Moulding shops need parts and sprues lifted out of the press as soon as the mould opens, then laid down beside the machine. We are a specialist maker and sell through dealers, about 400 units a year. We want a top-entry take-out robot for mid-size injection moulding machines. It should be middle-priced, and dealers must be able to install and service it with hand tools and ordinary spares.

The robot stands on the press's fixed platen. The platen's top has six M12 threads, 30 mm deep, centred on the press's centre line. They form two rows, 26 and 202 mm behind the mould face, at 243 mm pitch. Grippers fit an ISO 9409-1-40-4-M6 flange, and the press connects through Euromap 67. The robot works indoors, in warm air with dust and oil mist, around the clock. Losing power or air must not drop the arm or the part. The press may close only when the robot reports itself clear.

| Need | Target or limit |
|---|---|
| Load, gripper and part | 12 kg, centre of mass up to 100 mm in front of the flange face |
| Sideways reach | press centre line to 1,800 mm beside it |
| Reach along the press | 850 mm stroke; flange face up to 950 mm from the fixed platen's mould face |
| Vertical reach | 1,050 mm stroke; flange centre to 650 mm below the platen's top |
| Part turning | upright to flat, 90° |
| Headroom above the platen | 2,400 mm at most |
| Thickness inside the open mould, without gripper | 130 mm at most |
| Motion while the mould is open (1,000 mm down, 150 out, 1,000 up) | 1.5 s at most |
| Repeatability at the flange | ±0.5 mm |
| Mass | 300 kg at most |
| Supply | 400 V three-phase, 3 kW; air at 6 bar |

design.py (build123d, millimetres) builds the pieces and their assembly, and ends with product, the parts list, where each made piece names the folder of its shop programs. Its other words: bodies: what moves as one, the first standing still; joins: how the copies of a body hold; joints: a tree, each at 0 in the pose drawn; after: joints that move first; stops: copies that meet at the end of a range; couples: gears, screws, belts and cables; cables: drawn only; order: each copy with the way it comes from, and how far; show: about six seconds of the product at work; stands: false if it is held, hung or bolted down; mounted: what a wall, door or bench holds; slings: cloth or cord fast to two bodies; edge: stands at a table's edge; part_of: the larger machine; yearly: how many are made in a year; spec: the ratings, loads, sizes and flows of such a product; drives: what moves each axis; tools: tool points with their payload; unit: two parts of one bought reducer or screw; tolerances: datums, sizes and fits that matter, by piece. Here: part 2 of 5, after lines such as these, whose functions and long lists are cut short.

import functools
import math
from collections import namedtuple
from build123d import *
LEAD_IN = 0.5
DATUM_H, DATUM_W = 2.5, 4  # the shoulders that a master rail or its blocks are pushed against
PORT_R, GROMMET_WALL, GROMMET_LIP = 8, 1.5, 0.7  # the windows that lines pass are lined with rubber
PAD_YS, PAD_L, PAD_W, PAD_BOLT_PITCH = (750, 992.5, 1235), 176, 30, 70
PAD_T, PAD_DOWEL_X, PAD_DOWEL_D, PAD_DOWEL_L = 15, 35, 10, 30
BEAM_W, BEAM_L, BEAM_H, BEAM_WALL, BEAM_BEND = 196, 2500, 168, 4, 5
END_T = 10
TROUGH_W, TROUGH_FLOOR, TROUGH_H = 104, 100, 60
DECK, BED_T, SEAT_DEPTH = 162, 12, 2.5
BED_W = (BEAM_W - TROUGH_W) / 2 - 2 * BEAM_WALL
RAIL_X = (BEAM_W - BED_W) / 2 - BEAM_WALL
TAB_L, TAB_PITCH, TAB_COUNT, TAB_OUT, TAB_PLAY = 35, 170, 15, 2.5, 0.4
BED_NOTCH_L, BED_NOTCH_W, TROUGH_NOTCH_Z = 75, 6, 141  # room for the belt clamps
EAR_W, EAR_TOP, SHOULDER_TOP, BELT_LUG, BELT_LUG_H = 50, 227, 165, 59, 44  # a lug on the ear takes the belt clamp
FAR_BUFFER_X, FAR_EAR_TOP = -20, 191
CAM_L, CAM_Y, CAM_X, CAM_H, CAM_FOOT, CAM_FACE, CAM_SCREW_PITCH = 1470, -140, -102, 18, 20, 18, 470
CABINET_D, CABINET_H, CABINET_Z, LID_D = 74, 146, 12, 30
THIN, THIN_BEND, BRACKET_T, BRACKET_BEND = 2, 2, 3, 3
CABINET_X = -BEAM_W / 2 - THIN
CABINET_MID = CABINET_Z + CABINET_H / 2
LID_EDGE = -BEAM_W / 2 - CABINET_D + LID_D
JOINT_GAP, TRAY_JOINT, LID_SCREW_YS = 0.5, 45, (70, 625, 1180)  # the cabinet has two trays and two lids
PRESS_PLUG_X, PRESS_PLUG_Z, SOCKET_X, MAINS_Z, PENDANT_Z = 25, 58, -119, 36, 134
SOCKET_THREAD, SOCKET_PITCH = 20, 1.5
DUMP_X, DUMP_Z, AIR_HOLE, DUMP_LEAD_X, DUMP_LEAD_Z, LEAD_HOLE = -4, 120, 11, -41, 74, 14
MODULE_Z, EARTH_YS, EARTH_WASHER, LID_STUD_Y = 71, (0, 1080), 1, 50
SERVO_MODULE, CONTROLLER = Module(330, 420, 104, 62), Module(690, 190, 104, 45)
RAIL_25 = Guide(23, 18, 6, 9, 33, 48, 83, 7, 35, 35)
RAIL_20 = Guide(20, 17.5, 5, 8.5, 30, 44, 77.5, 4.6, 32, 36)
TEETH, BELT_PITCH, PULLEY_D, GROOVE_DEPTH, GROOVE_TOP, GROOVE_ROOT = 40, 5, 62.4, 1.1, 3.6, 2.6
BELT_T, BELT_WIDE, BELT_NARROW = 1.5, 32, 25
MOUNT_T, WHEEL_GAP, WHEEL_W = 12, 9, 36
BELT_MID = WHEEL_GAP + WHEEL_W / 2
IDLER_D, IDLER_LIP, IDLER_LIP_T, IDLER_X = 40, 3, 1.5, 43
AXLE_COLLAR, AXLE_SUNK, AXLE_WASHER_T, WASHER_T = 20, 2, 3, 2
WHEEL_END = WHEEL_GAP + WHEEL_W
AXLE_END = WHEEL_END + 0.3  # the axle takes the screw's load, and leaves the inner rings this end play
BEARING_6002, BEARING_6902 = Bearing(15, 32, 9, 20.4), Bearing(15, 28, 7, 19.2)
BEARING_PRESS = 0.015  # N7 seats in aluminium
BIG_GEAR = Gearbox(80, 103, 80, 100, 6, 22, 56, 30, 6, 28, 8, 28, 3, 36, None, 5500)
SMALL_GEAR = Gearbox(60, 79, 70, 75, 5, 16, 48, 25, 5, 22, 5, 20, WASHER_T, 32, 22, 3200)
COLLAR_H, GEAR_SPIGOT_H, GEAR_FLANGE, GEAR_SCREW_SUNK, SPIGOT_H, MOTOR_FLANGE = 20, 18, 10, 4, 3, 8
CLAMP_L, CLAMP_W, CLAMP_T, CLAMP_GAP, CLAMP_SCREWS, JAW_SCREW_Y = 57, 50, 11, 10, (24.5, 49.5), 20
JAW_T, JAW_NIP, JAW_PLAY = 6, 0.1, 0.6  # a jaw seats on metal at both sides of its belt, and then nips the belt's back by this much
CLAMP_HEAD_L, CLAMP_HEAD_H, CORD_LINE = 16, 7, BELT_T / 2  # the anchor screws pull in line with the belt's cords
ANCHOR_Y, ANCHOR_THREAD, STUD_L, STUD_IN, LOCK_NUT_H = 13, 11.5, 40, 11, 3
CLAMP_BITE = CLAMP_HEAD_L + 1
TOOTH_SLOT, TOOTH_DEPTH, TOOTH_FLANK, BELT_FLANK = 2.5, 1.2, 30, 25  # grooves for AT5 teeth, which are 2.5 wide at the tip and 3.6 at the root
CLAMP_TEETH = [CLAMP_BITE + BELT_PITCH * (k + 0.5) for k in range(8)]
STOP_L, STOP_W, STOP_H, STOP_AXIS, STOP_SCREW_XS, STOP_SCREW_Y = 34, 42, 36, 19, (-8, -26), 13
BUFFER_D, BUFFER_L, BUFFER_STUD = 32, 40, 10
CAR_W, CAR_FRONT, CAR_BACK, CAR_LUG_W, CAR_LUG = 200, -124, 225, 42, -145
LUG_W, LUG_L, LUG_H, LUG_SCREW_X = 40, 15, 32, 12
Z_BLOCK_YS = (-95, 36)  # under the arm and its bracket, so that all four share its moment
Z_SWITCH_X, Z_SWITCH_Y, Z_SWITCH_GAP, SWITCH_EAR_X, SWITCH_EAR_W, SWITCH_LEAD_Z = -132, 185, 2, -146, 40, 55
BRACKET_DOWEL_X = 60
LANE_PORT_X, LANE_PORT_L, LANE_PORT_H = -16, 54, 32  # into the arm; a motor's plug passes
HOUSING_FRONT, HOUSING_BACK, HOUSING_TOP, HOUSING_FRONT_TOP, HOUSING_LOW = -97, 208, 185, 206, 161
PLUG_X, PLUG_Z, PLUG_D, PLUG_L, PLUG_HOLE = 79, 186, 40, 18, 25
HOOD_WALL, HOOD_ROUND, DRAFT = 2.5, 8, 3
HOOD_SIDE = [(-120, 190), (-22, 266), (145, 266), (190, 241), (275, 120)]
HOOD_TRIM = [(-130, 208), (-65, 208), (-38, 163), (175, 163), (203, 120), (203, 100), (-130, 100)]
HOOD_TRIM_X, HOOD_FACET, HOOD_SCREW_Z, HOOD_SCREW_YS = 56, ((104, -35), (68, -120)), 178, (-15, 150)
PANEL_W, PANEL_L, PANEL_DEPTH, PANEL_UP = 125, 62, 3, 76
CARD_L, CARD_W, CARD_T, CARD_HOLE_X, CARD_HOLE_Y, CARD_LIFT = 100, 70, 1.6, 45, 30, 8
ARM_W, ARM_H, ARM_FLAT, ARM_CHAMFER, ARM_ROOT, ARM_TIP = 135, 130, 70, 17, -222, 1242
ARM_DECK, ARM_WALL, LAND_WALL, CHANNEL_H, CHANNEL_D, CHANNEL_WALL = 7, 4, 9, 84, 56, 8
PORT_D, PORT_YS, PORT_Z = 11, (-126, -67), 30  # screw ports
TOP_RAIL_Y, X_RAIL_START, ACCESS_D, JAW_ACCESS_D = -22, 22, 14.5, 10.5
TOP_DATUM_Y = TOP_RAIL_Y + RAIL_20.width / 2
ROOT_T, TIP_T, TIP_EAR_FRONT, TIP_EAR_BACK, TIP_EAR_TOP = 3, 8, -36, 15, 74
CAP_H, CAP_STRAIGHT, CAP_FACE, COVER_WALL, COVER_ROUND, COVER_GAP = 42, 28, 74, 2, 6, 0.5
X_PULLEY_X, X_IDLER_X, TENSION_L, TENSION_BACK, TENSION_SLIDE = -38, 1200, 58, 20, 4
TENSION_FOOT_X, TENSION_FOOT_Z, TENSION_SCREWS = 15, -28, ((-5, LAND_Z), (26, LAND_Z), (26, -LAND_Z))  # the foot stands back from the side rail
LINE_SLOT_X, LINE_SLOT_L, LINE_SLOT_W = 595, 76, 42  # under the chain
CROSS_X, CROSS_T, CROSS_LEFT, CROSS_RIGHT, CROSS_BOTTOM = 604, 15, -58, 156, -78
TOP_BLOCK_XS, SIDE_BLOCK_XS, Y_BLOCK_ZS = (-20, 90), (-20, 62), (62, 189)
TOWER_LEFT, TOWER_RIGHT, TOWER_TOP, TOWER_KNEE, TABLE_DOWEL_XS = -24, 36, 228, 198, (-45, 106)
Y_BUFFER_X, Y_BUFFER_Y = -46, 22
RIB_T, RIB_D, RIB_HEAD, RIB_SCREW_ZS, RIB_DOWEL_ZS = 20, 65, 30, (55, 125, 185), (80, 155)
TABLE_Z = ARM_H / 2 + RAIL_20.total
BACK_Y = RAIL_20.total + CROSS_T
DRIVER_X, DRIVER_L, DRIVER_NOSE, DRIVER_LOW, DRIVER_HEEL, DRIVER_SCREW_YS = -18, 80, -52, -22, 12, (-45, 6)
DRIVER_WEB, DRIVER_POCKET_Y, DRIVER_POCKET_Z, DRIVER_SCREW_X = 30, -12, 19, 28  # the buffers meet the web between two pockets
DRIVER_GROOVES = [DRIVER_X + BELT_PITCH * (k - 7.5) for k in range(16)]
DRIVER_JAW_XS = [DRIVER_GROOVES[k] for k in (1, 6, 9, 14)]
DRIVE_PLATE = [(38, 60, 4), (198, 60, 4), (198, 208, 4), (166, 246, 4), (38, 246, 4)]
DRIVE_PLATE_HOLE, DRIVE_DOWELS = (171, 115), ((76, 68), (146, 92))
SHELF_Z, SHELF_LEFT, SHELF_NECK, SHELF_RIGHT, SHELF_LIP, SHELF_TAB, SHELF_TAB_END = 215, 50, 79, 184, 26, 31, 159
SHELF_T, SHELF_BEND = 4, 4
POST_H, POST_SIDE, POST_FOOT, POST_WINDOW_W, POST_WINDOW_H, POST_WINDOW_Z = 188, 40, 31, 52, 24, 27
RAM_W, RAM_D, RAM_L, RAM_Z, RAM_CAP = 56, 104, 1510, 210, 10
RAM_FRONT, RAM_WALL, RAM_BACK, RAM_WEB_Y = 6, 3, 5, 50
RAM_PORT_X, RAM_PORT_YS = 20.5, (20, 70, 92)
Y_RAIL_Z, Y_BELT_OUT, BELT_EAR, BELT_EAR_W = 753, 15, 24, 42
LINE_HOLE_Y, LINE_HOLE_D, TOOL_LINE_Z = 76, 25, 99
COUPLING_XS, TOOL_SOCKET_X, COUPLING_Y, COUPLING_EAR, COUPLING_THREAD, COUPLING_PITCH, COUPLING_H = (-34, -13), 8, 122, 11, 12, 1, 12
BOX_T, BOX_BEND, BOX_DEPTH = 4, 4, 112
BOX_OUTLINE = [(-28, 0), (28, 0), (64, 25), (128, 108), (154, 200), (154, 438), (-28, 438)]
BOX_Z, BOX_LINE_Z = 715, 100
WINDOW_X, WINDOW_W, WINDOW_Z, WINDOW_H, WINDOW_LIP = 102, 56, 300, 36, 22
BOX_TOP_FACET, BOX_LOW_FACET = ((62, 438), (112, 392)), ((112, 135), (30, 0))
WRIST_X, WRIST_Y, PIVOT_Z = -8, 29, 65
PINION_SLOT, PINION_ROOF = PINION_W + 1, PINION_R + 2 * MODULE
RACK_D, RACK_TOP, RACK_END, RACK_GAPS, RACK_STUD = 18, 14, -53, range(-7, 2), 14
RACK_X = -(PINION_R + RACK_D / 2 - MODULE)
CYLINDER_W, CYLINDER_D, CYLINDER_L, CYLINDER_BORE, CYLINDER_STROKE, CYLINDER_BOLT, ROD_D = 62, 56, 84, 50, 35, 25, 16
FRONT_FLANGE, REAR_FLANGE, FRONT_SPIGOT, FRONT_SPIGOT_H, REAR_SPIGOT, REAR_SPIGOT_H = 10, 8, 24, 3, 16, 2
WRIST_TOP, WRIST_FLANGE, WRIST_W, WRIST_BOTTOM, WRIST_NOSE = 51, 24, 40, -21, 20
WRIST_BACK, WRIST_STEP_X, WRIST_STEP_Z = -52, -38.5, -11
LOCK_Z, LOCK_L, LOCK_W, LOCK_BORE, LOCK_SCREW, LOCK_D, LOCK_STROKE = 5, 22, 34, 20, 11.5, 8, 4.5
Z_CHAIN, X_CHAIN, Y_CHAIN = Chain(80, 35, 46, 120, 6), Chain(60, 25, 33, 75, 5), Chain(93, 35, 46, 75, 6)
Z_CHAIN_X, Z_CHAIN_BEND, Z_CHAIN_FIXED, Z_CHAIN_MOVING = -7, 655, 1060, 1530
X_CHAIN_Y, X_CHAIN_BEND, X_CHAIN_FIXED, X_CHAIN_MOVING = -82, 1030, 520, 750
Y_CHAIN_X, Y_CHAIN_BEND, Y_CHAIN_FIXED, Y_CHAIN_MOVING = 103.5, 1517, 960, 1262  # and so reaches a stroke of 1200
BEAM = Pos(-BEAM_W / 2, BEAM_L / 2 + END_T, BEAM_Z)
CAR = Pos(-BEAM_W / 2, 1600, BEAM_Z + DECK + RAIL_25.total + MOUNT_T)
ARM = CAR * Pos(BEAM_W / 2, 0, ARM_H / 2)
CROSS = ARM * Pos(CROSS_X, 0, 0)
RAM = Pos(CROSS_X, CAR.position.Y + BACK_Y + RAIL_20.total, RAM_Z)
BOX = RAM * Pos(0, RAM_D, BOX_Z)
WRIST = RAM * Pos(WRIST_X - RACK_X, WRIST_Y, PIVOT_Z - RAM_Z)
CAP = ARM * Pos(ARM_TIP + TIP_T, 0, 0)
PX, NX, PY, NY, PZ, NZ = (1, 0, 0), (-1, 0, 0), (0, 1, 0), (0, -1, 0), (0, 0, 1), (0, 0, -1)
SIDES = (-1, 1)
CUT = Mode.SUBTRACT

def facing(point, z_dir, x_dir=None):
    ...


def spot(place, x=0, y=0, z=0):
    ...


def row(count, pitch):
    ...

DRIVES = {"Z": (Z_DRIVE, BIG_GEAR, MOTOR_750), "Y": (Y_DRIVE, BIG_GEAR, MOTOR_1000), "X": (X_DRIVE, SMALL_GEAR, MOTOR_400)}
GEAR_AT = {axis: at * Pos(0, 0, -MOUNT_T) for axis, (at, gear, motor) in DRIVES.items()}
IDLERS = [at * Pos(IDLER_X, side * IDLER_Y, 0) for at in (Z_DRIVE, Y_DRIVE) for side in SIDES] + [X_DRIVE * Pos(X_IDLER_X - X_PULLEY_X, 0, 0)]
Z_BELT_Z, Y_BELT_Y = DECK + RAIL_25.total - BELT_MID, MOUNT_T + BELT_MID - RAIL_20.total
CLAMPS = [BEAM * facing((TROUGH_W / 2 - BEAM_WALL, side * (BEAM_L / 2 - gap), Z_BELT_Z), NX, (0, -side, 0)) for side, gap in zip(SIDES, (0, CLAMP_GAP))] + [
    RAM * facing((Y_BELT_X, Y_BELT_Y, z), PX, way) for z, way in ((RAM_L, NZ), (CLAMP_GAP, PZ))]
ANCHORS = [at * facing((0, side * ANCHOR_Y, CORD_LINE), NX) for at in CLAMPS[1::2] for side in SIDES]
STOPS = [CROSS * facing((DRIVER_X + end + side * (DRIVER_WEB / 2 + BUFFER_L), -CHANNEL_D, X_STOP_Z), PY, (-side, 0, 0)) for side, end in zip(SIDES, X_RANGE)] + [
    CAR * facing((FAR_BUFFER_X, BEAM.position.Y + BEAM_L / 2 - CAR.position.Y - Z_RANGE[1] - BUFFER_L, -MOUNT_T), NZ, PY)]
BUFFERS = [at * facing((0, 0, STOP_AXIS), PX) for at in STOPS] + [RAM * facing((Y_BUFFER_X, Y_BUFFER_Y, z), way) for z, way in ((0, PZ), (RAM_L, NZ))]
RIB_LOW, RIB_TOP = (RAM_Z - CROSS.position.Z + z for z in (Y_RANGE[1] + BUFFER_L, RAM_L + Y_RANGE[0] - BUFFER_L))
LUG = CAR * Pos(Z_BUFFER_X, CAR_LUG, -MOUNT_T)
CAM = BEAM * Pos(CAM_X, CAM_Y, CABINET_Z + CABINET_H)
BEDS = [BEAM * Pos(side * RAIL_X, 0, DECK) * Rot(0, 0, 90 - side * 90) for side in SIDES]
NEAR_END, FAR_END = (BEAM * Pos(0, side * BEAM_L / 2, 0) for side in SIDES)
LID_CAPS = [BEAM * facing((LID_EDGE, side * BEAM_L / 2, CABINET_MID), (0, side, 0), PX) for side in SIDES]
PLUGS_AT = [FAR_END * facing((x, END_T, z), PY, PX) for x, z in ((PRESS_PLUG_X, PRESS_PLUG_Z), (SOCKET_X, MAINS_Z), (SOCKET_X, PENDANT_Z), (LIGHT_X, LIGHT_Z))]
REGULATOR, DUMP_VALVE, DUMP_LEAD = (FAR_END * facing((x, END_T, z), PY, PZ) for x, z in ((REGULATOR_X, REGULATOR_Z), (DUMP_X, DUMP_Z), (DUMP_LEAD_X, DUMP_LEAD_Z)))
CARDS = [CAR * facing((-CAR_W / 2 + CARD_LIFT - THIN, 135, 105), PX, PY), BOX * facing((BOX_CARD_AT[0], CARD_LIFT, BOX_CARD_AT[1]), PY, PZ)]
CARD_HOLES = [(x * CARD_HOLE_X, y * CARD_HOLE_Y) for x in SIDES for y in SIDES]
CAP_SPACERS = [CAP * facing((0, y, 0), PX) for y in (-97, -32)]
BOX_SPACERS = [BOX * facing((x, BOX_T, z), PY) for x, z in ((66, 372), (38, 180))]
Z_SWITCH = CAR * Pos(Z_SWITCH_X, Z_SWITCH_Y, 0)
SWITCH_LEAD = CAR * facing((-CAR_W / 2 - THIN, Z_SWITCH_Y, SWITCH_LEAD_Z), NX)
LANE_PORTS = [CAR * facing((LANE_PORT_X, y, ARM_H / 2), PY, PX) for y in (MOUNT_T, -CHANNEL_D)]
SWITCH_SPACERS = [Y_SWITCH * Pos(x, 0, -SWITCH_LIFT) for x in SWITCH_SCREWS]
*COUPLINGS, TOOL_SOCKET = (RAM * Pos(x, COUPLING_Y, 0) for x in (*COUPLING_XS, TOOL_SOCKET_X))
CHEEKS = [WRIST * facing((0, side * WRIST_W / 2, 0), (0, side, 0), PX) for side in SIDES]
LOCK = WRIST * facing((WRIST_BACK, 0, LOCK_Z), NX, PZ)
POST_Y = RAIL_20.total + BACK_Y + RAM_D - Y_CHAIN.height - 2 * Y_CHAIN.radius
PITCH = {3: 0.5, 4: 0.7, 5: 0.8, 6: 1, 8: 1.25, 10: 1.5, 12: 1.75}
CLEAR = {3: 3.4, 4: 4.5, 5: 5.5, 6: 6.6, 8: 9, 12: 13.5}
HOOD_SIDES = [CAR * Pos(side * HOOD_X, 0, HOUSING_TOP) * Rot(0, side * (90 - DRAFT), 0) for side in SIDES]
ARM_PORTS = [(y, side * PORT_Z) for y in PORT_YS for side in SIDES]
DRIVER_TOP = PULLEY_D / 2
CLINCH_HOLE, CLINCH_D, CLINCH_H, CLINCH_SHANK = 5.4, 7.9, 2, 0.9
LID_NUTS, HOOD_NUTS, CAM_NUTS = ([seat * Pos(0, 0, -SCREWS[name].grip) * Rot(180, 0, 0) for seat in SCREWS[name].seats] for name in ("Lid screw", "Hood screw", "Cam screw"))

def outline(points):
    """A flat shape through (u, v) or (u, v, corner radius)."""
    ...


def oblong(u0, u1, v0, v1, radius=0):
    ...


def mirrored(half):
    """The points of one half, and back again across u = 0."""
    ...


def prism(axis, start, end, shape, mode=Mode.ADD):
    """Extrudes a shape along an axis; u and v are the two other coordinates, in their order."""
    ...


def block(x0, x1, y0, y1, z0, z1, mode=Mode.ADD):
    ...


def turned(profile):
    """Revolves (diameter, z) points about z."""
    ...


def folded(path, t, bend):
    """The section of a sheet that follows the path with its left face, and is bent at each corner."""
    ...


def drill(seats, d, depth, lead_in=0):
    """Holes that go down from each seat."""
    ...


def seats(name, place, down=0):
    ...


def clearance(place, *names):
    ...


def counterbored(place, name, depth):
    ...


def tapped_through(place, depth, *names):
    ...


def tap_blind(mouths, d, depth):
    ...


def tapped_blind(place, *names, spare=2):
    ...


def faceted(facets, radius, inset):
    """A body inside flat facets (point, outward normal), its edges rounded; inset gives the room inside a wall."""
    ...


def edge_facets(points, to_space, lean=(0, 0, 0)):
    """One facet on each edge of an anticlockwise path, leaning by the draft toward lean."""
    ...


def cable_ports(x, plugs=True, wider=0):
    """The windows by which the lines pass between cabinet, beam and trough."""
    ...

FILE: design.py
def make_rail_bed():
    """Its tabs are welded in the shell's slots; the rail's seat and its shoulder are milled in the finished beam."""
    with BuildPart() as bed:
        with BuildSketch(Plane.XY.offset(SEAT_DEPTH)):
            Rectangle(BED_W, BEAM_L)
            with Locations((BED_W / 2, 0)), GridLocations(0, TAB_PITCH, 1, TAB_COUNT):
                Rectangle(2 * TAB_OUT, TAB_L)
            with Locations((-BED_W / 2, 0)), GridLocations(0, BEAM_L, 1, 2):
                Rectangle(2 * BED_NOTCH_W, 2 * BED_NOTCH_L, mode=CUT)
        extrude(amount=-BED_T)
        block(-BED_W / 2, RAIL_25.width / 2, -BEAM_L / 2, BEAM_L / 2, 0, SEAT_DEPTH, CUT)
        tapped_through(BEDS[1], BED_T, "Z rail screw")
    return bed.part


def make_beam_pad():  # takes the riser's bolts and dowels inside the beam
    with BuildPart() as pad:
        prism("Z", 0, PAD_T, oblong(-PAD_L / 2, PAD_L / 2, -PAD_W / 2, PAD_W / 2, 3))
        drill([Pos(x, 0, PAD_T) for x in row(3, PAD_BOLT_PITCH)], 12, PAD_T)
        drill([facing((PAD_DOWEL_X, 0, 0), NZ)], PAD_DOWEL_D, PAD_T, LEAD_IN)
    return pad.part


def end_plate(place, side, crest):
    """Closes the beam and the fixed half of the cabinet; crest is its upper edge."""
    w, top, low = BEAM_W / 2, CABINET_Z + CABINET_H + THIN, CABINET_Z - THIN
    prism("Y", 0, side * END_T, [(w, 0, 8), *crest, (-w, SHOULDER_TOP, 3), (-w, top), (LID_EDGE, top), (LID_EDGE, low), (-w, low), (-w, 0, 8)])
    tapped_through(place, END_T, "Tab screw")


def make_near_end_plate():
    """Notched for the chain's loop, with an ear for buffer and belt."""
    w, top, low = BEAM_W / 2, Z_BELT_Z + BELT_LUG_H / 2, Z_BELT_Z - BELT_LUG_H / 2
    with BuildPart() as plate:
        end_plate(NEAR_END, -1, [(w, EAR_TOP, 10), (w - EAR_W, EAR_TOP, 3), (w - EAR_W, top + 9), (w - BELT_LUG, top, 3), (w - BELT_LUG, low, 3),
                                 (w - EAR_W, low - 9), (w - EAR_W, TROUGH_FLOOR, 5), (-TROUGH_W / 2, TROUGH_FLOOR, 5), (-TROUGH_W / 2, SHOULDER_TOP, 3)])
        clearance(NEAR_END, "Z buffer screw", "Z anchor screw")
    return plate.part


def stud_holes(place, anchors):
    drill([place.inverse() * at * Pos(0, 0, CLAMP_GAP + END_T) for at in anchors], CLEAR[6], END_T)


def make_far_end_plate():  # carries the plugs, the status light and the air inlet; its crest takes the far buffer and the belt's studs
    w, left, right = BEAM_W / 2, FAR_BUFFER_X - BUFFER_D / 2, TROUGH_W / 2 + BEAM_WALL
    with BuildPart() as plate:
        end_plate(FAR_END, 1, [(w, SHOULDER_TOP, 6), (right + 8, SHOULDER_TOP, 3), (right, FAR_EAR_TOP, 3), (left, FAR_EAR_TOP, 3), (left - 8, SHOULDER_TOP, 3)])
        prism("Y", 0, END_T, oblong(PRESS_PLUG_X - 36, PRESS_PLUG_X + 36, PRESS_PLUG_Z - 20, PRESS_PLUG_Z + 20, 5), CUT)
        drill([FAR_END.inverse() * at for at in PLUGS_AT[1:]], SOCKET_THREAD, END_T)
        drill([FAR_END.inverse() * DUMP_VALVE], AIR_HOLE, END_T)
        drill([FAR_END.inverse() * DUMP_LEAD], LEAD_HOLE, END_T)
        stud_holes(FAR_END, ANCHORS[:2])
        tapped_through(FAR_END, END_T, "Press plug screw", "Regulator screw")
    return plate.part


def make_switch_cam():  # lies under the Z switch wherever the arm is clear of the mould, so that no signal means not clear
    with BuildPart() as cam:
        prism("Y", -CAM_L / 2, CAM_L / 2, folded([(0, 0), (-CAM_FOOT, 0), (-CAM_FOOT, CAM_H - THIN), (-CAM_FOOT - CAM_FACE, CAM_H - THIN)], THIN, THIN_BEND))
        clearance(CAM, "Cam screw")
    return cam.part


def cabinet_tray(start, end):
    edge, top, low = -BEAM_W / 2 - CABINET_D + 6, CABINET_Z + CABINET_H - THIN, CABINET_Z + THIN
    with BuildPart() as tray:
        prism("Y", start, end, folded([(edge, low), (CABINET_X, low), (CABINET_X, top), (edge, top)], THIN, THIN_BEND))
        cable_ports(CABINET_X, wider=2)
        clearance(BEAM, "Tray screw", "Module screw", "Earth screw")
        drill([BEAM.inverse() * at for at in LID_NUTS + CAM_NUTS], CLINCH_HOLE, THIN)
    return tray.part


def make_near_tray():
    return cabinet_tray(-BEAM_L / 2, TRAY_JOINT - JOINT_GAP)


def make_far_tray():
    return cabinet_tray(TRAY_JOINT + JOINT_GAP, BEAM_L / 2)


def make_cabinet_lid():
    back, top = LID_EDGE - LID_D + THIN, CABINET_Z + CABINET_H
    with BuildPart() as lid:
        prism("Y", JOINT_GAP, BEAM_L / 2, folded([(LID_EDGE, top), (back, top), (back, CABINET_Z), (LID_EDGE, CABINET_Z)], THIN, THIN_BEND))
        with BuildSketch(Plane.YZ.offset(back)):  # vents over the servo module and the supply
            with Locations((SERVO_MODULE.y, CABINET_MID)), GridLocations(20, 0, 12, 1):
                SlotOverall(70, 5, rotation=90)
        extrude(amount=-THIN, mode=CUT)
        clearance(BEAM, "Lid screw", "Vent screw")
        drill([facing((back, LID_STUD_Y, CABINET_MID), PX)], 4, THIN)
    return lid.part


def make_lid_cap():
    with BuildPart() as cap:
        h = CABINET_H / 2 + THIN
        prism("Z", 0, END_T, [(-0.3, -h), (-0.3, h), (-LID_D, h, 4), (-LID_D, -h, 4)])
        tapped_through(LID_CAPS[0], END_T, "Lid cap screw")
    return cap.part


def make_cap_tab():
    with BuildPart() as tab:
        prism("Z", END_T, END_T + THIN, oblong(-17, 19, -21, 21, 3))
        clearance(LID_CAPS[0], "Tab screw", "Lid cap screw")
    return tab.part


# ------------------------------------------------------------------ belt drives
def tooth_row(xs, y0, y1, bed, flank=TOOTH_FLANK, mode=CUT):
    half, flare = TOOTH_SLOT / 2, TOOTH_DEPTH * math.tan(math.radians(flank))
    with BuildSketch() as teeth:
        with Locations(*[(x, bed) for x in xs]):
            add(outline(mirrored([(half, -TOOTH_DEPTH), (half + flare, 0)])))
    prism("Y", y0, y1, teeth.sketch, mode)


def belt_recess(x0, x1, y, width, bed):
    block(x0, x1, y - (width + JAW_PLAY) / 2, y + (width + JAW_PLAY) / 2, bed, bed + BELT_T - JAW_NIP, CUT)


def make_belt_clamp():
    """Holds eight teeth over the belt's whole width; its jaw is screwed down beside the belt."""
    with BuildPart() as clamp:
        block(0, CLAMP_L, -CLAMP_W / 2, CLAMP_W / 2, -CLAMP_T, 0)
        block(0, CLAMP_HEAD_L, -CLAMP_W / 2, CLAMP_W / 2, 0, CLAMP_HEAD_H)
        tooth_row(CLAMP_TEETH, -CLAMP_W / 2, CLAMP_W / 2, 0)
        tapped_through(CLAMPS[0], CLAMP_T, "Z jaw screw")
        tap_blind([facing((0, side * ANCHOR_Y, CORD_LINE), NX) for side in SIDES], 6, ANCHOR_THREAD)
    return clamp.part


def make_belt_jaw():
    with BuildPart() as jaw:
        block(CLAMP_BITE, CLAMP_L, -CLAMP_W / 2, CLAMP_W / 2, 0, JAW_T)
        belt_recess(CLAMP_BITE, CLAMP_L, 0, BELT_WIDE, 0)
        clearance(CLAMPS[0], "Z jaw screw")
    return jaw.part


def pulley_outline():
    """The section of the AT5 toothed bar."""
    r, points = PULLEY_D / 2, []
    for k in range(TEETH):
        for radius, width in ((r, -GROOVE_TOP), (r - GROOVE_DEPTH, -GROOVE_ROOT), (r - GROOVE_DEPTH, GROOVE_ROOT), (r, GROOVE_TOP)):
            angle = 2 * math.pi * k / TEETH + width / 2 / radius
            points.append((radius * math.cos(angle), radius * math.sin(angle)))
    return points


def key_height(shaft, key):
    """How far a DIN 6885 key stands from the axis."""
    return shaft / 2 + key * 0.4


def keyway_height(shaft, key):
    return key_height(shaft, key) + 0.2


def pulley(gear):
    start, end, floor = COLLAR_H - MOUNT_T, WHEEL_GAP + WHEEL_W, gear.shaft_l + 1 - MOUNT_T
    with BuildPart() as wheel:
        prism("Z", WHEEL_GAP, end, pulley_outline())
        turned([(0, start), (gear.hub - 2 * LEAD_IN, start), (gear.hub, start + LEAD_IN), (gear.hub, WHEEL_GAP), (0, WHEEL_GAP)])
        drill([facing((0, 0, start), NZ)], gear.shaft, end - start, LEAD_IN)
        if gear.recess:
            drill([Pos(0, 0, end)], gear.recess, end - floor, LEAD_IN)
        block(0, keyway_height(gear.shaft, gear.key), -gear.key / 2, gear.key / 2, start, end, CUT)
    return wheel.part


def make_drive_pulley():
    return pulley(BIG_GEAR)


def make_x_pulley():
    return pulley(SMALL_GEAR)


def roller_skin(d, lip):
    start, end = WHEEL_GAP, WHEEL_GAP + WHEEL_W
    return [(d + 2 * IDLER_LIP, start), (d + 2 * IDLER_LIP, start + lip), (d, start + lip), (d, end - lip), (d + 2 * IDLER_LIP, end - lip), (d + 2 * IDLER_LIP, end)]


ROLLER_WEB = 27
X_IDLER_LIP_T = (WHEEL_W - BELT_NARROW - 1) / 2


def roller(d, lip):
    b = BEARING_6002
    with BuildPart() as wheel:
        turned([(ROLLER_WEB, WHEEL_GAP), *roller_skin(d, lip), (ROLLER_WEB, WHEEL_GAP + WHEEL_W)])
        drill([facing((0, 0, WHEEL_GAP), NZ), Pos(0, 0, WHEEL_GAP + WHEEL_W)], b.outside - BEARING_PRESS, b.width, LEAD_IN)
    return wheel.part


def make_idler_roller():
    return roller(IDLER_D, IDLER_LIP_T)


def make_x_idler():
    return roller(PULLEY_D, X_IDLER_LIP_T)


AXLE_JOURNAL, AXLE_PILOT = BEARING_6002.bore - 0.01, AXLE_COLLAR - 0.04
AXLE_SKIN = [(AXLE_PILOT - 2 * LEAD_IN, -AXLE_SUNK), (AXLE_PILOT, LEAD_IN - AXLE_SUNK), (AXLE_PILOT, WHEEL_GAP), (AXLE_JOURNAL, WHEEL_GAP),
             (AXLE_JOURNAL, AXLE_END - LEAD_IN), (AXLE_JOURNAL - 2 * LEAD_IN, AXLE_END)]
AXLE_BORE = 8.4


def make_idler_axle():
    with BuildPart() as axle:
        turned([(AXLE_BORE, -AXLE_SUNK), *AXLE_SKIN, (AXLE_BORE, AXLE_END)])
    return axle.part


SPACER_BORE, SPACER_FROM, SPACER_TO = 15.2, WHEEL_GAP + BEARING_6002.width, WHEEL_END - BEARING_6002.width


def make_idler_spacer():
    with BuildPart() as spacer:
        turned([(SPACER_BORE, SPACER_FROM), (AXLE_COLLAR, SPACER_FROM), (AXLE_COLLAR, SPACER_TO), (SPACER_BORE, SPACER_TO)])
    return spacer.part


def drive_seat(place, axis):
    """The gearbox's register and screw holes."""
    drill([place.inverse() * GEAR_AT[axis] * Rot(180, 0, 0)], DRIVES[axis][1].size, MOUNT_T, LEAD_IN)
    counterbored(place, f"{axis} gearbox screw", MOUNT_T)


def idler_seats(place, axis, idlers):
    drill([place.inverse() * at for at in idlers], AXLE_COLLAR, AXLE_SUNK)
    tapped_through(place, MOUNT_T, f"{axis} idler screw")


def make_stop_block():
    with BuildPart() as stop:
        block(-STOP_L, 0, -STOP_W / 2, STOP_W / 2, 0, STOP_H)
        counterbored(STOPS[0], "X stop screw", STOP_H)
        tap_blind([facing((0, 0, STOP_AXIS), PX)], 8, BUFFER_STUD + 2)
    return stop.part


# ------------------------------------------------------------------ main carriage
BRACKET_DOWELS = [CAR * Pos(side * BRACKET_DOWEL_X, MOUNT_T / 2, 0) for side in SIDES]
DOWEL_D, DOWEL_L = 6, 20


def make_carriage_plate():
    """The blocks of the rail on the arm's side lie against a shoulder; an ear on the other side carries the Z switch."""
    w, shoulder, ear = CAR_W / 2, RAIL_X - RAIL_25.block_w / 2, (Z_SWITCH_Y - SWITCH_EAR_W / 2, Z_SWITCH_Y + SWITCH_EAR_W / 2)
    with BuildPart() as plate:
        prism("Z", -MOUNT_T, 0, [(-w, CAR_FRONT, 4), (w - CAR_LUG_W, CAR_FRONT, 8), (w - CAR_LUG_W, CAR_LUG, 2), (w, CAR_LUG, 2), (w, CAR_BACK, 4), (-w, CAR_BACK, 4),
                                 (-w, ear[1], 8), (SWITCH_EAR_X, ear[1], 8), (SWITCH_EAR_X, ear[0], 8), (-w, ear[0], 8)])
        for y in Z_BLOCK_YS:
            block(shoulder - DATUM_W, shoulder, y - RAIL_25.along / 2, y + RAIL_25.along / 2, -MOUNT_T - DATUM_H, -MOUNT_T)
        drive_seat(CAR, "Z")
        idler_seats(CAR, "Z", IDLERS[:2])
        counterbored(CAR, "Z block screw", MOUNT_T)
        counterbored(CAR, "Bracket foot screw", MOUNT_T)
        tapped_through(CAR, MOUNT_T, "Arm foot screw", "Z stop screw")
        tapped_blind(CAR, "Housing screw", "Lug screw")
        drill([CAR.inverse() * at for at in BRACKET_DOWELS], DOWEL_D, MOUNT_T, LEAD_IN)
        drill([CAR.inverse() * Z_SWITCH], 12.5, MOUNT_T)
    return plate.part


def make_carriage_lug():  # backed by the carriage plate's edge, it meets the whole face of the near buffer
    with BuildPart() as lug:
        block(-LUG_W / 2, LUG_W / 2, -LUG_L, 0, 0, LUG_H)
        counterbored(LUG, "Lug screw", LUG_L)
    return lug.part


def lane_port(place, at, wall):
    x, y, z = spot(place.inverse() * at)
    prism("Y", y - wall, y, oblong(x - LANE_PORT_L / 2, x + LANE_PORT_L / 2, z - LANE_PORT_H / 2, z + LANE_PORT_H / 2, PORT_R), CUT)


def make_arm_bracket():  # squares the arm to the beam and carries the X gearbox
    with BuildPart() as bracket:
        block(-CAR_W / 2, CAR_W / 2, 0, MOUNT_T, 0, ARM_H)
        drive_seat(CAR, "X")
        lane_port(CAR, LANE_PORTS[0], MOUNT_T)
        clearance(CAR, "Arm bracket screw")
        tapped_blind(CAR, "Bracket foot screw")
        drill([CAR.inverse() * at * Rot(180, 0, 0) for at in BRACKET_DOWELS], DOWEL_D, DOWEL_L / 2 + 3, LEAD_IN)
    return bracket.part


def housing_side(side, y0, y1):
    """Trims a housing wall to its side view: over the arm in front, down to the carriage plate behind it."""
    over = ARM_H + 2
    x0, x1 = sorted((side * (CAR_W / 2 - 0.1), side * CAR_W))
    prism("X", x0, x1, [(y0 - 5, -20), (MOUNT_T + 2, -20), (MOUNT_T + 2, over + DATUM_H, 3), (TOP_DATUM_Y - 2, over + DATUM_H), (TOP_DATUM_Y - 6, over), (y0 - 5, over)], CUT)
    prism("X", x0, x1, [(122, -20), (y1 + 5, -20), (y1 + 5, 1), (122, 1, 3)], CUT)
    clearance(CAR, "Housing screw")
    drill([CAR.inverse() * at for at in HOOD_NUTS], CLINCH_HOLE, THIN)


def make_rear_housing():
    w = CAR_W / 2
    with BuildPart() as wall:
        prism("Z", 0.5 - MOUNT_T, HOUSING_TOP, folded([(w, HOUSING_FRONT + THIN), (w, HOUSING_BACK - THIN), (0.5 - w, HOUSING_BACK - THIN)], THIN, THIN_BEND))
        block(-w, w + THIN, HOUSING_BACK - 10, HOUSING_BACK, -20, 1, CUT)
        prism("X", 0, CAR_W, [(HOUSING_FRONT, HOUSING_LOW), (-30, HOUSING_LOW, 3), (-30, HOUSING_TOP), (HOUSING_FRONT, HOUSING_TOP)], CUT)
        housing_side(1, HOUSING_FRONT, HOUSING_BACK)
    return wall.part


def make_front_housing():
    w, gate = CAR_W / 2, Z_CHAIN.width / 2 + BRACKET_BEND + BRACKET_T + 2
    with BuildPart() as wall:
        prism("Z", 0.5 - MOUNT_T, HOUSING_FRONT_TOP, folded([(-w, HOUSING_BACK), (-w, HOUSING_FRONT + THIN), (w - 0.5, HOUSING_FRONT + THIN)], THIN, THIN_BEND))
        block(-CAR_W, CAR_W, HOUSING_FRONT, HOUSING_FRONT + 10, -20, ARM_H + 2, CUT)
        block(-CAR_W, CAR_W, HOUSING_FRONT + 10, HOUSING_BACK, HOUSING_TOP, HOUSING_FRONT_TOP, CUT)
        prism("Y", HOUSING_FRONT, HOUSING_FRONT + THIN, oblong(Z_CHAIN_X - gate, Z_CHAIN_X + gate, ARM_H - 10, ARM_H + 45, 4), CUT)
        block(-HOOD_TRIM_X - 2, HOOD_TRIM_X + 2, HOUSING_FRONT, HOUSING_FRONT + THIN, HOUSING_FRONT_TOP - 6, HOUSING_FRONT_TOP, CUT)
        housing_side(-1, HOUSING_FRONT, HOUSING_BACK)
        drill([facing((side * PLUG_X, HOUSING_FRONT, PLUG_Z), NY) for side in SIDES], PLUG_HOLE, THIN)
        drill([CAR.inverse() * CARDS[0] * Pos(x, y, 0) for x, y in CARD_HOLES], STANDOFF_D, CARD_LIFT)
        drill([CAR.inverse() * SWITCH_LEAD], LEAD_HOLE, THIN)
    return wall.part


STANDOFF_D = 4.2

@functools.cache
def hood_body(inset):
    """The hood's skin before it is trimmed, with the sunk panel in its sloping face."""
    (y0, z0), (y1, z1) = HOOD_SIDE[:2]
    facets = edge_facets(HOOD_SIDE[::-1], lambda y, z: (0, y, z)) + edge_facets(HOOD_FACET[::-1], lambda x, y: (x, y, HOUSING_TOP), PZ)
    facets += [(spot(CAR.inverse() * at), Plane(CAR.inverse() * at).z_dir) for at in HOOD_SIDES]
    facets += [((0, y0 - 14, z0), (0, -1, math.tan(math.radians(DRAFT)))), ((0, 0, HOOD_SIDE[-1][1] - 30), NZ)]
    slope = Plane(Pos(-6, y0, z0) * Rot(math.degrees(math.atan2(z1 - z0, y1 - y0)), 0, 0) * Pos(0, PANEL_UP, -inset))
    grown = 2 * inset * math.tan(math.radians(15))
    with BuildPart() as body:
        add(faceted(facets, HOOD_ROUND, inset))
        with BuildSketch(slope.offset(-PANEL_DEPTH)):
            RectangleRounded(PANEL_W - 10 + grown, PANEL_L - 10 + grown, 4 + grown / 2)
        extrude(amount=PANEL_DEPTH + 1, taper=-60, mode=CUT)
    return body.part


def make_hood():
    (front, _), (_, bottom) = HOOD_SIDE[0], HOOD_SIDE[-1]
    with BuildPart() as hood:
        add(hood_body(0))
        add(hood_body(HOOD_WALL), mode=CUT)
        block(-CAR_W, CAR_W, front, 400, bottom, 400, Mode.INTERSECT)
        for side in SIDES:
            prism("X", side * HOOD_TRIM_X, side * CAR_W, HOOD_TRIM, CUT)
        drill(seats("Hood screw", CAR, -1), CLEAR[4], 6)
    return hood.part


Z_CHAIN_SEAT = CAR * Pos(Z_CHAIN_X, Z_CHAIN_MOVING - CAR.position.Y, ARM_H)


def make_z_chain_bracket():
    w, wall = Z_CHAIN.width / 2 + 0.5, HOUSING_FRONT - Z_CHAIN_SEAT.position.Y + CAR.position.Y - 1
    with BuildPart() as bracket:
        prism("Y", -Z_CHAIN.pitch - 6, 4, folded([(-w - BRACKET_BEND, 52), (-w - BRACKET_BEND, BRACKET_T), (w + BRACKET_BEND, BRACKET_T), (w + BRACKET_BEND, 52)], BRACKET_T, BRACKET_BEND))
        prism("X", -CAR_W, CAR_W, [(wall, 53), (wall, 40, 3), (5, 40), (5, 53)], CUT)
        prism("X", -CAR_W, CAR_W, [(-Z_CHAIN.pitch - 6, 24), (-Z_CHAIN.pitch + 4, 52), (-Z_CHAIN.pitch - 6, 52)], CUT)
        clearance(Z_CHAIN_SEAT, "Z chain head screw")
    return bracket.part


def make_io_card():
    with BuildPart() as card:
        prism("Z", 0, CARD_T, oblong(-CARD_L / 2, CARD_L / 2, -CARD_W / 2, CARD_W / 2))
        drill([Pos(x, y, CARD_T) for x, y in CARD_HOLES], 3.2, CARD_T)
    return card.part


# ------------------------------------------------------------------ demoulding arm
def both_halves(half):
    """The points of an upper half, and back again across v = 0."""
    return [*half, *[(p[0], -p[1], *p[2:]) for p in half[::-1]]]


ARM_SKIN = [(-ARM_W, ARM_FLAT / 2, 3), (ARM_CHAMFER - ARM_W, ARM_H / 2, 3), (0, ARM_H / 2, 1)]


def arm_section():
    """A closed box with a channel for the belt in its far side, and a shoulder for the top rail."""
    h, c, inner = ARM_H / 2 - ARM_DECK, CHANNEL_H / 2, ARM_WALL - ARM_W
    with BuildSketch() as section:
        add(outline(both_halves([*ARM_SKIN, (0, c, 1), (-CHANNEL_D, c, 2)])))
        add(outline(both_halves([(inner, ARM_FLAT / 2 - 1), (inner + ARM_CHAMFER - 3.4, h, 2), (-LAND_WALL, h, 2), (-LAND_WALL, c + ARM_WALL, 2),
                                 (-CHANNEL_D - CHANNEL_WALL, c + ARM_WALL, 3)])), mode=CUT)
        add(outline(oblong(TOP_DATUM_Y, TOP_DATUM_Y + DATUM_W, ARM_H / 2, ARM_H / 2 + DATUM_H)))
        for y, z in ARM_PORTS:
            wall = inner - 1 if y < -ARM_W / 2 else -CHANNEL_D - 1
            with Locations(((y + wall) / 2, z)):
                Rectangle(abs(y - wall), PORT_D)
            with Locations((y, z)):
                Circle(PORT_D / 2)
                Circle((6 - PITCH[6]) / 2, mode=CUT)
    return section.sketch


def make_demoulding_arm():
    with BuildPart() as arm:
        prism("X", ARM_ROOT, ARM_TIP, arm_section())
        tapped_through(ARM, ARM_DECK, "Top rail screw", "Z chain head screw", "X chain foot screw")
        tapped_through(ARM, LAND_WALL + 2, "Side rail screw", "Arm bracket screw", "Tension plate screw")
        tapped_through(ARM, CHANNEL_WALL, "X stop screw")
        tapped_through(ARM, 16, "Root plate screw, thread lock", "Tip plate screw")
        clearance(ARM, "Arm foot screw")
        drill(seats("Arm foot screw", ARM, ARM_DECK - ARM_H), ACCESS_D, ARM_DECK)
        lane_port(ARM, LANE_PORTS[1], CHANNEL_WALL)
        drill([ARM.inverse() * CROSS * Pos(x, DRIVER_SCREW_YS[0], ARM_H / 2) for x in DRIVER_JAW_XS], JAW_ACCESS_D, ARM_H / 2)  # for the belt jaw's inner screws
        prism("Z", ARM_H / 2 - ARM_DECK, ARM_H / 2, oblong(LINE_SLOT_X - LINE_SLOT_L / 2, LINE_SLOT_X + LINE_SLOT_L / 2,
                                                          X_CHAIN_Y - LINE_SLOT_W / 2, X_CHAIN_Y + LINE_SLOT_W / 2, PORT_R), CUT)
    return arm.part


def make_root_plate():
    with BuildPart() as plate:
        prism("X", -ROOT_T, 0, both_halves(ARM_SKIN))
        clearance(ARM * Pos(ARM_ROOT, 0, 0), "Root plate screw, thread lock")
    return plate.part


def make_tip_plate():
    """Its ear closes the top rail's end and carries the X belt's tension screw."""
    h = ARM_H / 2
    with BuildPart() as plate:
        prism("X", -TIP_T, 0, [*ARM_SKIN[:2], (TIP_EAR_FRONT - 8, h, 3), (TIP_EAR_FRONT, TIP_EAR_TOP, 3), (TIP_EAR_BACK, TIP_EAR_TOP, 3), (TIP_EAR_BACK, -12, 3), (0, -24, 3),
                               *both_halves(ARM_SKIN)[3:]])
        clearance(CAP, "Tip plate screw", "X tension screw")
        drill([CAP.inverse() * at for at in CAP_SPACERS], 4, TIP_T)
    return plate.part


@functools.cache
def tip_cap_body(inset):
    skin = [p[:2] for p in both_halves(ARM_SKIN)][::-1]
    side = CAP_STRAIGHT, ARM_H / 2 - CAP_STRAIGHT * math.tan(math.radians(DRAFT))
    facets = edge_facets([*skin, skin[0]], lambda y, z: (0, y, z), PX) + [((-20, 0, 0), NX)]
    facets += edge_facets([(side[0], -side[1]), (CAP_H, -CAP_FACE / 2), (CAP_H, CAP_FACE / 2), side], lambda x, z: (x, 0, z))
    return faceted(facets, COVER_ROUND, inset)


def make_tip_cap():
    with BuildPart() as cap:
        add(tip_cap_body(0))
        add(tip_cap_body(COVER_WALL), mode=CUT)
        split(bisect_by=Plane.YZ.offset(COVER_GAP))
        clearance(CAP, "Tip cap screw")
    return cap.part


TENSION = ARM * Pos(X_IDLER_X, 0, 0)


def make_tension_plate():  # slides in its slots to tighten the X belt
    h, end = ARM_H / 2, TENSION_L - TENSION_BACK
    with BuildPart() as plate:
        prism("Y", 0, MOUNT_T, [(-TENSION_BACK, h, 2), (-TENSION_BACK, TENSION_FOOT_Z, 2), (TENSION_FOOT_X, TENSION_FOOT_Z, 4), (TENSION_FOOT_X, -h, 2), (end, -h, 2), (end, h, 2)])
        with BuildSketch(Plane.XZ):
            with Locations(*[(at.position.X, at.position.Z) for at in seats("Tension plate screw", TENSION)]):
                SlotCenterToCenter(2 * TENSION_SLIDE, CLEAR[6])
        extrude(amount=-MOUNT_T, mode=CUT)
        idler_seats(TENSION, "X", IDLERS[4:])
        tapped_blind(TENSION, "X tension screw", spare=TENSION_SLIDE + 1)
    return plate.part


# ------------------------------------------------------------------ cross carriage
PLATE_DOWELS = [CROSS * facing((x, BACK_Y, z), PY) for x, z in DRIVE_DOWELS]
TABLE_DOWELS = [CROSS * facing((x, RAIL_20.total, TABLE_Z + CROSS_T / 2), PY) for x in TABLE_DOWEL_XS]
RIB_DOWELS = [CROSS * facing((Y_BUFFER_X, BACK_Y, z), PY) for z in RIB_DOWEL_ZS]


def make_cross_table():
    with BuildPart() as table:
        prism("Z", TABLE_Z, TABLE_Z + CROSS_T, [(CROSS_LEFT, RAIL_20.total), (CROSS_LEFT, 2 * TOP_RAIL_Y - 4, 6), (CROSS_RIGHT, 2 * TOP_RAIL_Y - 4, 6), (CROSS_RIGHT, RAIL_20.total)])
        counterbored(CROSS, "Top block screw", CROSS_T)
        tapped_blind(CROSS, "Table screw")
        drill([CROSS.inverse() * at for at in TABLE_DOWELS], DOWEL_D, DOWEL_L / 2 + 3, LEAD_IN)
    return table.part


def make_cross_plate():  # the Y blocks lie against its shoulders
    top, shoulder = TABLE_Z + CROSS_T, RAIL_20.block_w / 2
    with BuildPart() as plate:
        prism("Y", RAIL_20.total, BACK_Y, [(CROSS_LEFT, CROSS_BOTTOM, 4), (CROSS_RIGHT, CROSS_BOTTOM, 4), (CROSS_RIGHT, top, 2), (TOWER_RIGHT, top, 8),
                                           (TOWER_RIGHT, TOWER_TOP, 4), (TOWER_LEFT, TOWER_TOP, 4), (CROSS_LEFT, TOWER_KNEE, 4)])
        for z in Y_BLOCK_ZS:
            block(shoulder, shoulder + DATUM_W, BACK_Y, BACK_Y + DATUM_H, z - RAIL_20.along / 2, z + RAIL_20.along / 2)
        for name in ("Side block screw", "Y block screw", "Table screw", "Driver screw"):
            counterbored(CROSS, name, CROSS_T)
        tapped_through(CROSS, CROSS_T, "Drive plate screw", "Rib screw")
        drill([CROSS.inverse() * at for at in SWITCH_SPACERS], 4, CROSS_T)
        drill([CROSS.inverse() * IDLERS[2] * Pos(0, 0, -MOUNT_T)], CLEAR[8], CROSS_T)  # room for the lower idler screw's tip
        drill([CROSS.inverse() * at for at in PLATE_DOWELS + RIB_DOWELS] + [CROSS.inverse() * at * Pos(0, 0, CROSS_T) for at in TABLE_DOWELS], DOWEL_D, CROSS_T, LEAD_IN)
    return plate.part


def make_y_rib():  # braces the upper Y block's tower, and meets the vertical arm's buffers with its two ends
    back = BACK_Y + RIB_D
    with BuildPart() as rib:
        prism("X", Y_BUFFER_X - RIB_T / 2, Y_BUFFER_X + RIB_T / 2, [(BACK_Y, RIB_LOW), (back, RIB_LOW, 2), (back, RIB_TOP, 2), (back - RIB_HEAD, RIB_TOP, 2), (BACK_Y, TOWER_KNEE)])
        clearance(CROSS, "Rib screw")
        drill([CROSS.inverse() * at * Rot(180, 0, 0) for at in RIB_DOWELS], DOWEL_D, DOWEL_L / 2 + 3, LEAD_IN)
    return rib.part


DRIVER_ENDS = DRIVER_X - DRIVER_L / 2, DRIVER_X + DRIVER_L / 2


def make_belt_driver():  # reaches into the arm's channel, grips eight teeth of each end of the X belt and meets the buffers
    with BuildPart() as driver:
        block(*DRIVER_ENDS, DRIVER_NOSE, RAIL_20.total, DRIVER_LOW, DRIVER_TOP)
        for side in SIDES:
            x0, x1 = sorted(DRIVER_X + side * x for x in (DRIVER_WEB / 2, DRIVER_L))
            prism("Z", DRIVER_LOW, DRIVER_POCKET_Z, oblong(x0, x1, DRIVER_NOSE - DRIVER_L, DRIVER_POCKET_Y, PORT_R), CUT)
        tooth_row(DRIVER_GROOVES, DRIVER_NOSE, RAIL_20.total, DRIVER_TOP)
        tapped_blind(CROSS, "Driver screw")
        tap_blind(seats("Driver jaw screw", CROSS, JAW_T), 5, DRIVER_TOP - DRIVER_POCKET_Z)
    return driver.part


def make_driver_jaw():  # screwed down at both sides of the belt
    with BuildPart() as jaw:
        block(*DRIVER_ENDS, DRIVER_NOSE, DRIVER_HEEL, DRIVER_TOP, DRIVER_TOP + JAW_T)
        belt_recess(*DRIVER_ENDS, -BELT_MID, BELT_NARROW, DRIVER_TOP)
        clearance(CROSS, "Driver jaw screw")
    return jaw.part


def make_drive_plate():
    with BuildPart() as plate:
        prism("Y", BACK_Y, BACK_Y + MOUNT_T, DRIVE_PLATE)
        drive_seat(CROSS, "Y")
        idler_seats(CROSS, "Y", IDLERS[2:4])
        counterbored(CROSS, "Drive plate screw", MOUNT_T)
        clearance(CROSS, "Shelf screw")
        drill([CROSS.inverse() * at * Rot(180, 0, 0) for at in PLATE_DOWELS], DOWEL_D, MOUNT_T, LEAD_IN)
        drill([facing((DRIVE_PLATE_HOLE[0], BACK_Y, DRIVE_PLATE_HOLE[1]), NY)], 18, MOUNT_T)
    return plate.part


def make_chain_shelf():
    front, back = X_CHAIN_Y - X_CHAIN.width / 2 - SHELF_BEND, BACK_Y - SHELF_T
    with BuildPart() as shelf:
        prism("X", SHELF_LEFT, SHELF_RIGHT, folded([(front, SHELF_Z + SHELF_LIP), (front, SHELF_Z), (back, SHELF_Z), (back, SHELF_Z + SHELF_TAB)], SHELF_T, SHELF_BEND))
        prism("Z", 0, 400, [(SHELF_LEFT - 1, front - 9), (SHELF_NECK, front - 9), (SHELF_NECK, -50, 6), (SHELF_LEFT - 1, -50)], CUT)
        prism("Z", 0, 400, [(SHELF_RIGHT + 1, BACK_Y + 1), (SHELF_TAB_END, BACK_Y + 1), (SHELF_TAB_END, 25, 3), (SHELF_RIGHT + 1, -46)], CUT)
        tapped_through(CROSS, SHELF_T, "Shelf screw", "Post screw, thread lock", "X chain head screw")
    return shelf.part


POST = CROSS * Pos(Y_CHAIN_X, POST_Y, SHELF_Z)


def make_chain_post():
    """A channel round the standing leg of the Y chain, on a foot that is bent from its web."""
    w, knee = Y_CHAIN.width / 2 + SHELF_BEND, SHELF_T + SHELF_BEND
    with BuildPart() as post:
        prism("Z", knee + 4, POST_H, folded([(-w, POST_SIDE), (-w, 0), (w, 0), (w, POST_SIDE)], SHELF_T, SHELF_BEND))
        prism("X", 4 - Y_CHAIN.width / 2, Y_CHAIN.width / 2 - 4, folded([(-POST_FOOT - SHELF_T, SHELF_T), (-SHELF_T, SHELF_T), (-SHELF_T, knee + 5)], SHELF_T, SHELF_BEND))
        prism("X", -CAR_W, CAR_W, [(POST_SIDE + 1, 60), (POST_SIDE + 1, POST_H + 1), (22, POST_H + 1)], CUT)
        prism("Y", -SHELF_T, 0, oblong(-POST_WINDOW_W / 2, POST_WINDOW_W / 2, POST_WINDOW_Z - POST_WINDOW_H / 2, POST_WINDOW_Z + POST_WINDOW_H / 2, PORT_R), CUT)
        clearance(POST, "Post screw, thread lock")
        tapped_through(POST, SHELF_T, "Y chain foot screw")
    return post.part


# ------------------------------------------------------------------ vertical arm
def ram_section():
    """Two chambers: the rail's screws end in the front one, the wrist's lines run in the rear one. The rail lies against a shoulder."""
    w, inner = RAM_W / 2, RAM_W / 2 - RAM_WALL
    with BuildSketch() as section:
        add(outline(oblong(-w, w, 0, RAM_D, 3)))
        add(outline(oblong(RAIL_20.width / 2, RAIL_20.width / 2 + DATUM_W, -DATUM_H, 0)))
        add(outline(oblong(-inner, inner, RAM_FRONT, RAM_WEB_Y, 2)), mode=CUT)
        add(outline(oblong(-inner, inner, RAM_WEB_Y + RAM_WALL, RAM_D - RAM_BACK, 1)), mode=CUT)
        for side in SIDES:
            for y in RAM_PORT_YS:
                with Locations((side * (RAM_PORT_X + inner + 1) / 2, y)):
                    Rectangle(inner + 1 - RAM_PORT_X, PORT_D - 2)
                with Locations((side * RAM_PORT_X, y)):
                    Circle(PORT_D / 2 - 1)
                    Circle((6 - PITCH[6]) / 2, mode=CUT)
    return section.sketch


def make_vertical_profile():
    with BuildPart() as profile:
        prism("Z", 0, RAM_L, ram_section())
        tapped_through(RAM, RAM_FRONT, "Y rail screw")
        tapped_through(RAM, RAM_BACK, "Valve plate screw")
        tapped_through(RAM, 19, "Top cap screw", "Wrist plate screw", "Sunk plate screw")
        drill([facing((0, RAM_D, z), PY) for z in (TOOL_LINE_Z, BOX_Z + BOX_LINE_Z)], LINE_HOLE_D, RAM_BACK)
    return profile.part


def ram_end(left, rear):
    """The outline of an end plate: an ear for the belt on one side, and one for the buffer on the other."""
    w, front, back = RAM_W / 2, Y_BELT_Y - BELT_EAR_W / 2, Y_BELT_Y + BELT_EAR_W / 2
    ear, near, far = Y_BUFFER_X - BUFFER_D / 2, Y_BUFFER_Y - BUFFER_D / 2, Y_BUFFER_Y + BUFFER_D / 2
    return [(left, -4, 3), (w, -4, 3), (w + 6, front, 3), (w + BELT_EAR, front, 3), (w + BELT_EAR, back, 3), (w, back + 12, 8), (w, RAM_D, 3), *rear, (ear, far, 8), (ear, near, 8)]


def make_top_cap():
    at = RAM * Pos(0, 0, RAM_L)
    with BuildPart() as cap:
        prism("Z", 0, RAM_CAP, ram_end(-RAM_W / 2 - 2, [(-RAM_W / 2, RAM_D, 3), (-RAM_W / 2, 56, 8)]))
        clearance(at, "Top cap screw", "Y anchor screw")
        drill([at.inverse() * BUFFERS[4]], 8, RAM_CAP)
    return cap.part


def make_wrist_plate():
    """The wrist is screwed to it from below; the tool's lines pass through its rear ear."""
    left, right, back = COUPLING_XS[0] - COUPLING_EAR, TOOL_SOCKET_X + COUPLING_EAR, COUPLING_Y + COUPLING_EAR
    with BuildPart() as plate:
        prism("Z", -RAM_CAP, 0, ram_end(WRIST_X - CYLINDER_W / 2 - 1, [(right, back, 8), (left, back, 8), (left, 60, 8)]))
        clearance(RAM, "Wrist plate screw")
        counterbored(RAM, "Sunk plate screw", RAM_CAP)
        stud_holes(RAM, ANCHORS[2:])
        tapped_through(RAM, RAM_CAP, "Cylinder screw")
        drill([facing((WRIST_X, WRIST_Y, -RAM_CAP), NZ)], REAR_SPIGOT, RAM_CAP, LEAD_IN)
        drill([Pos(0, LINE_HOLE_Y, 0)], LINE_HOLE_D, RAM_CAP)
        drill([RAM.inverse() * at for at in (*COUPLINGS, TOOL_SOCKET)], COUPLING_THREAD, RAM_CAP)
        drill([RAM.inverse() * BUFFERS[3]], 8, RAM_CAP)
    return plate.part


def make_valve_plate():
    left, right, knee = WINDOW_X - WINDOW_W / 2, WINDOW_X + WINDOW_W / 2, BOX_T + BOX_BEND
    with BuildPart() as plate:
        prism("Y", 0, BOX_T, [(x, z, COVER_ROUND) for x, z in BOX_OUTLINE])
        block(left, right, 0, BOX_T, WINDOW_Z - knee - 4, WINDOW_Z + WINDOW_H, CUT)
        prism("X", left + BOX_T, right - BOX_T, folded([(0, WINDOW_Z - knee - 5), (0, WINDOW_Z - BOX_T), (-WINDOW_LIP, WINDOW_Z - BOX_T)], BOX_T, BOX_BEND))
        clearance(BOX, "Valve plate screw")
        tapped_through(BOX, BOX_T, "Valve screw", "Ejector screw", "Y chain head screw")
        drill([BOX.inverse() * at for at in BOX_SPACERS], 4, BOX_T)
        drill([BOX.inverse() * CARDS[1] * Pos(x, y, 0) for x, y in CARD_HOLES], STANDOFF_D, CARD_LIFT)
        drill([facing((0, BOX_T, BOX_LINE_Z), PY)], LINE_HOLE_D, BOX_T)
    return plate.part


@functools.cache
def valve_cover_body(inset):
    facets = edge_facets([*BOX_OUTLINE, BOX_OUTLINE[0]], lambda x, z: (x, 0, z), PY) + [((0, -20, 0), NY), ((0, BOX_DEPTH, 0), PY)]
    facets += edge_facets(BOX_TOP_FACET[::-1], lambda y, z: (0, y, z)) + edge_facets(BOX_LOW_FACET[::-1], lambda y, z: (0, y, z))
    return faceted(facets, COVER_ROUND, inset)


def make_valve_cover():
    with BuildPart() as cover:
        add(valve_cover_body(0))
        add(valve_cover_body(COVER_WALL), mode=CUT)
        split(bisect_by=Plane.XZ.offset(-COVER_GAP), keep=Keep.BOTTOM)
        clearance(BOX * Pos(0, BOX_T, 0), "Valve cover screw")
    return cover.part


# ------------------------------------------------------------------ wrist
FLANGE_BACK, FLANGE_FRONT, WRIST_KNEE = RACK_X - CYLINDER_W / 2, RACK_X + CYLINDER_W / 2, WRIST_TOP - WRIST_FLANGE
WRIST_SIDE = [(FLANGE_BACK, WRIST_TOP), (FLANGE_FRONT, WRIST_TOP), (FLANGE_FRONT, WRIST_KNEE, 8), (WRIST_NOSE, 14, 4), (WRIST_NOSE, -10, 4), (10, WRIST_BOTTOM, 4), (FLANGE_BACK, WRIST_BOTTOM)]
WRIST_SEATS = {"lock": (WRIST_BACK, WRIST_KNEE), "flat stop": (WRIST_STEP_X, WRIST_STEP_Z)}


def make_wrist_housing():
    b = BEARING_6902
    with BuildPart() as housing:
        prism("Y", -CYLINDER_W / 2, CYLINDER_W / 2, WRIST_SIDE)
        for side in SIDES:
            block(FLANGE_BACK, WRIST_NOSE, side * WRIST_W / 2, side * CYLINDER_W / 2, WRIST_BOTTOM, WRIST_KNEE, CUT)
        for x, z in WRIST_SEATS.values():
            block(FLANGE_BACK, x, -WRIST_W / 2, WRIST_W / 2, WRIST_BOTTOM, z, CUT)
        drill([WRIST.inverse() * at for at in CHEEKS], b.outside - BEARING_PRESS, b.width, LEAD_IN)
        drill([WRIST.inverse() * CHEEKS[0]], b.outside - 3, WRIST_W)
        drill([Pos(RACK_X, 0, WRIST_TOP)], FRONT_SPIGOT, FRONT_SPIGOT_H + 1, LEAD_IN)
        drill([Pos(RACK_X, 0, WRIST_TOP - FRONT_SPIGOT_H - 1)], RACK_D, WRIST_TOP - WRIST_BOTTOM, LEAD_IN)
        block(RACK_X, WRIST_NOSE, -PINION_SLOT / 2, PINION_SLOT / 2, WRIST_BOTTOM, PINION_ROOF, CUT)
        drill([WRIST.inverse() * LOCK], LOCK_D, RACK_X - WRIST_BACK, LEAD_IN)
        clearance(WRIST, "Wrist housing screw")
        tapped_blind(WRIST, "Lock screw", "Upright stop screw", "Flat stop screw")
    return housing.part


RACK_FIT, STUD_D, STUD_CORE, STUD_RELIEF = RACK_D - 0.08, 10, 8, 2.65
RACK_SKIN = [(RACK_FIT - 2, RACK_END), (RACK_FIT, RACK_END + 1), (RACK_FIT, RACK_TOP), (STUD_CORE, RACK_TOP), (STUD_CORE, RACK_TOP + STUD_RELIEF), (STUD_D, RACK_TOP + STUD_RELIEF),
             (STUD_D, RACK_TOP + RACK_STUD - 1), (STUD_CORE, RACK_TOP + RACK_STUD)]
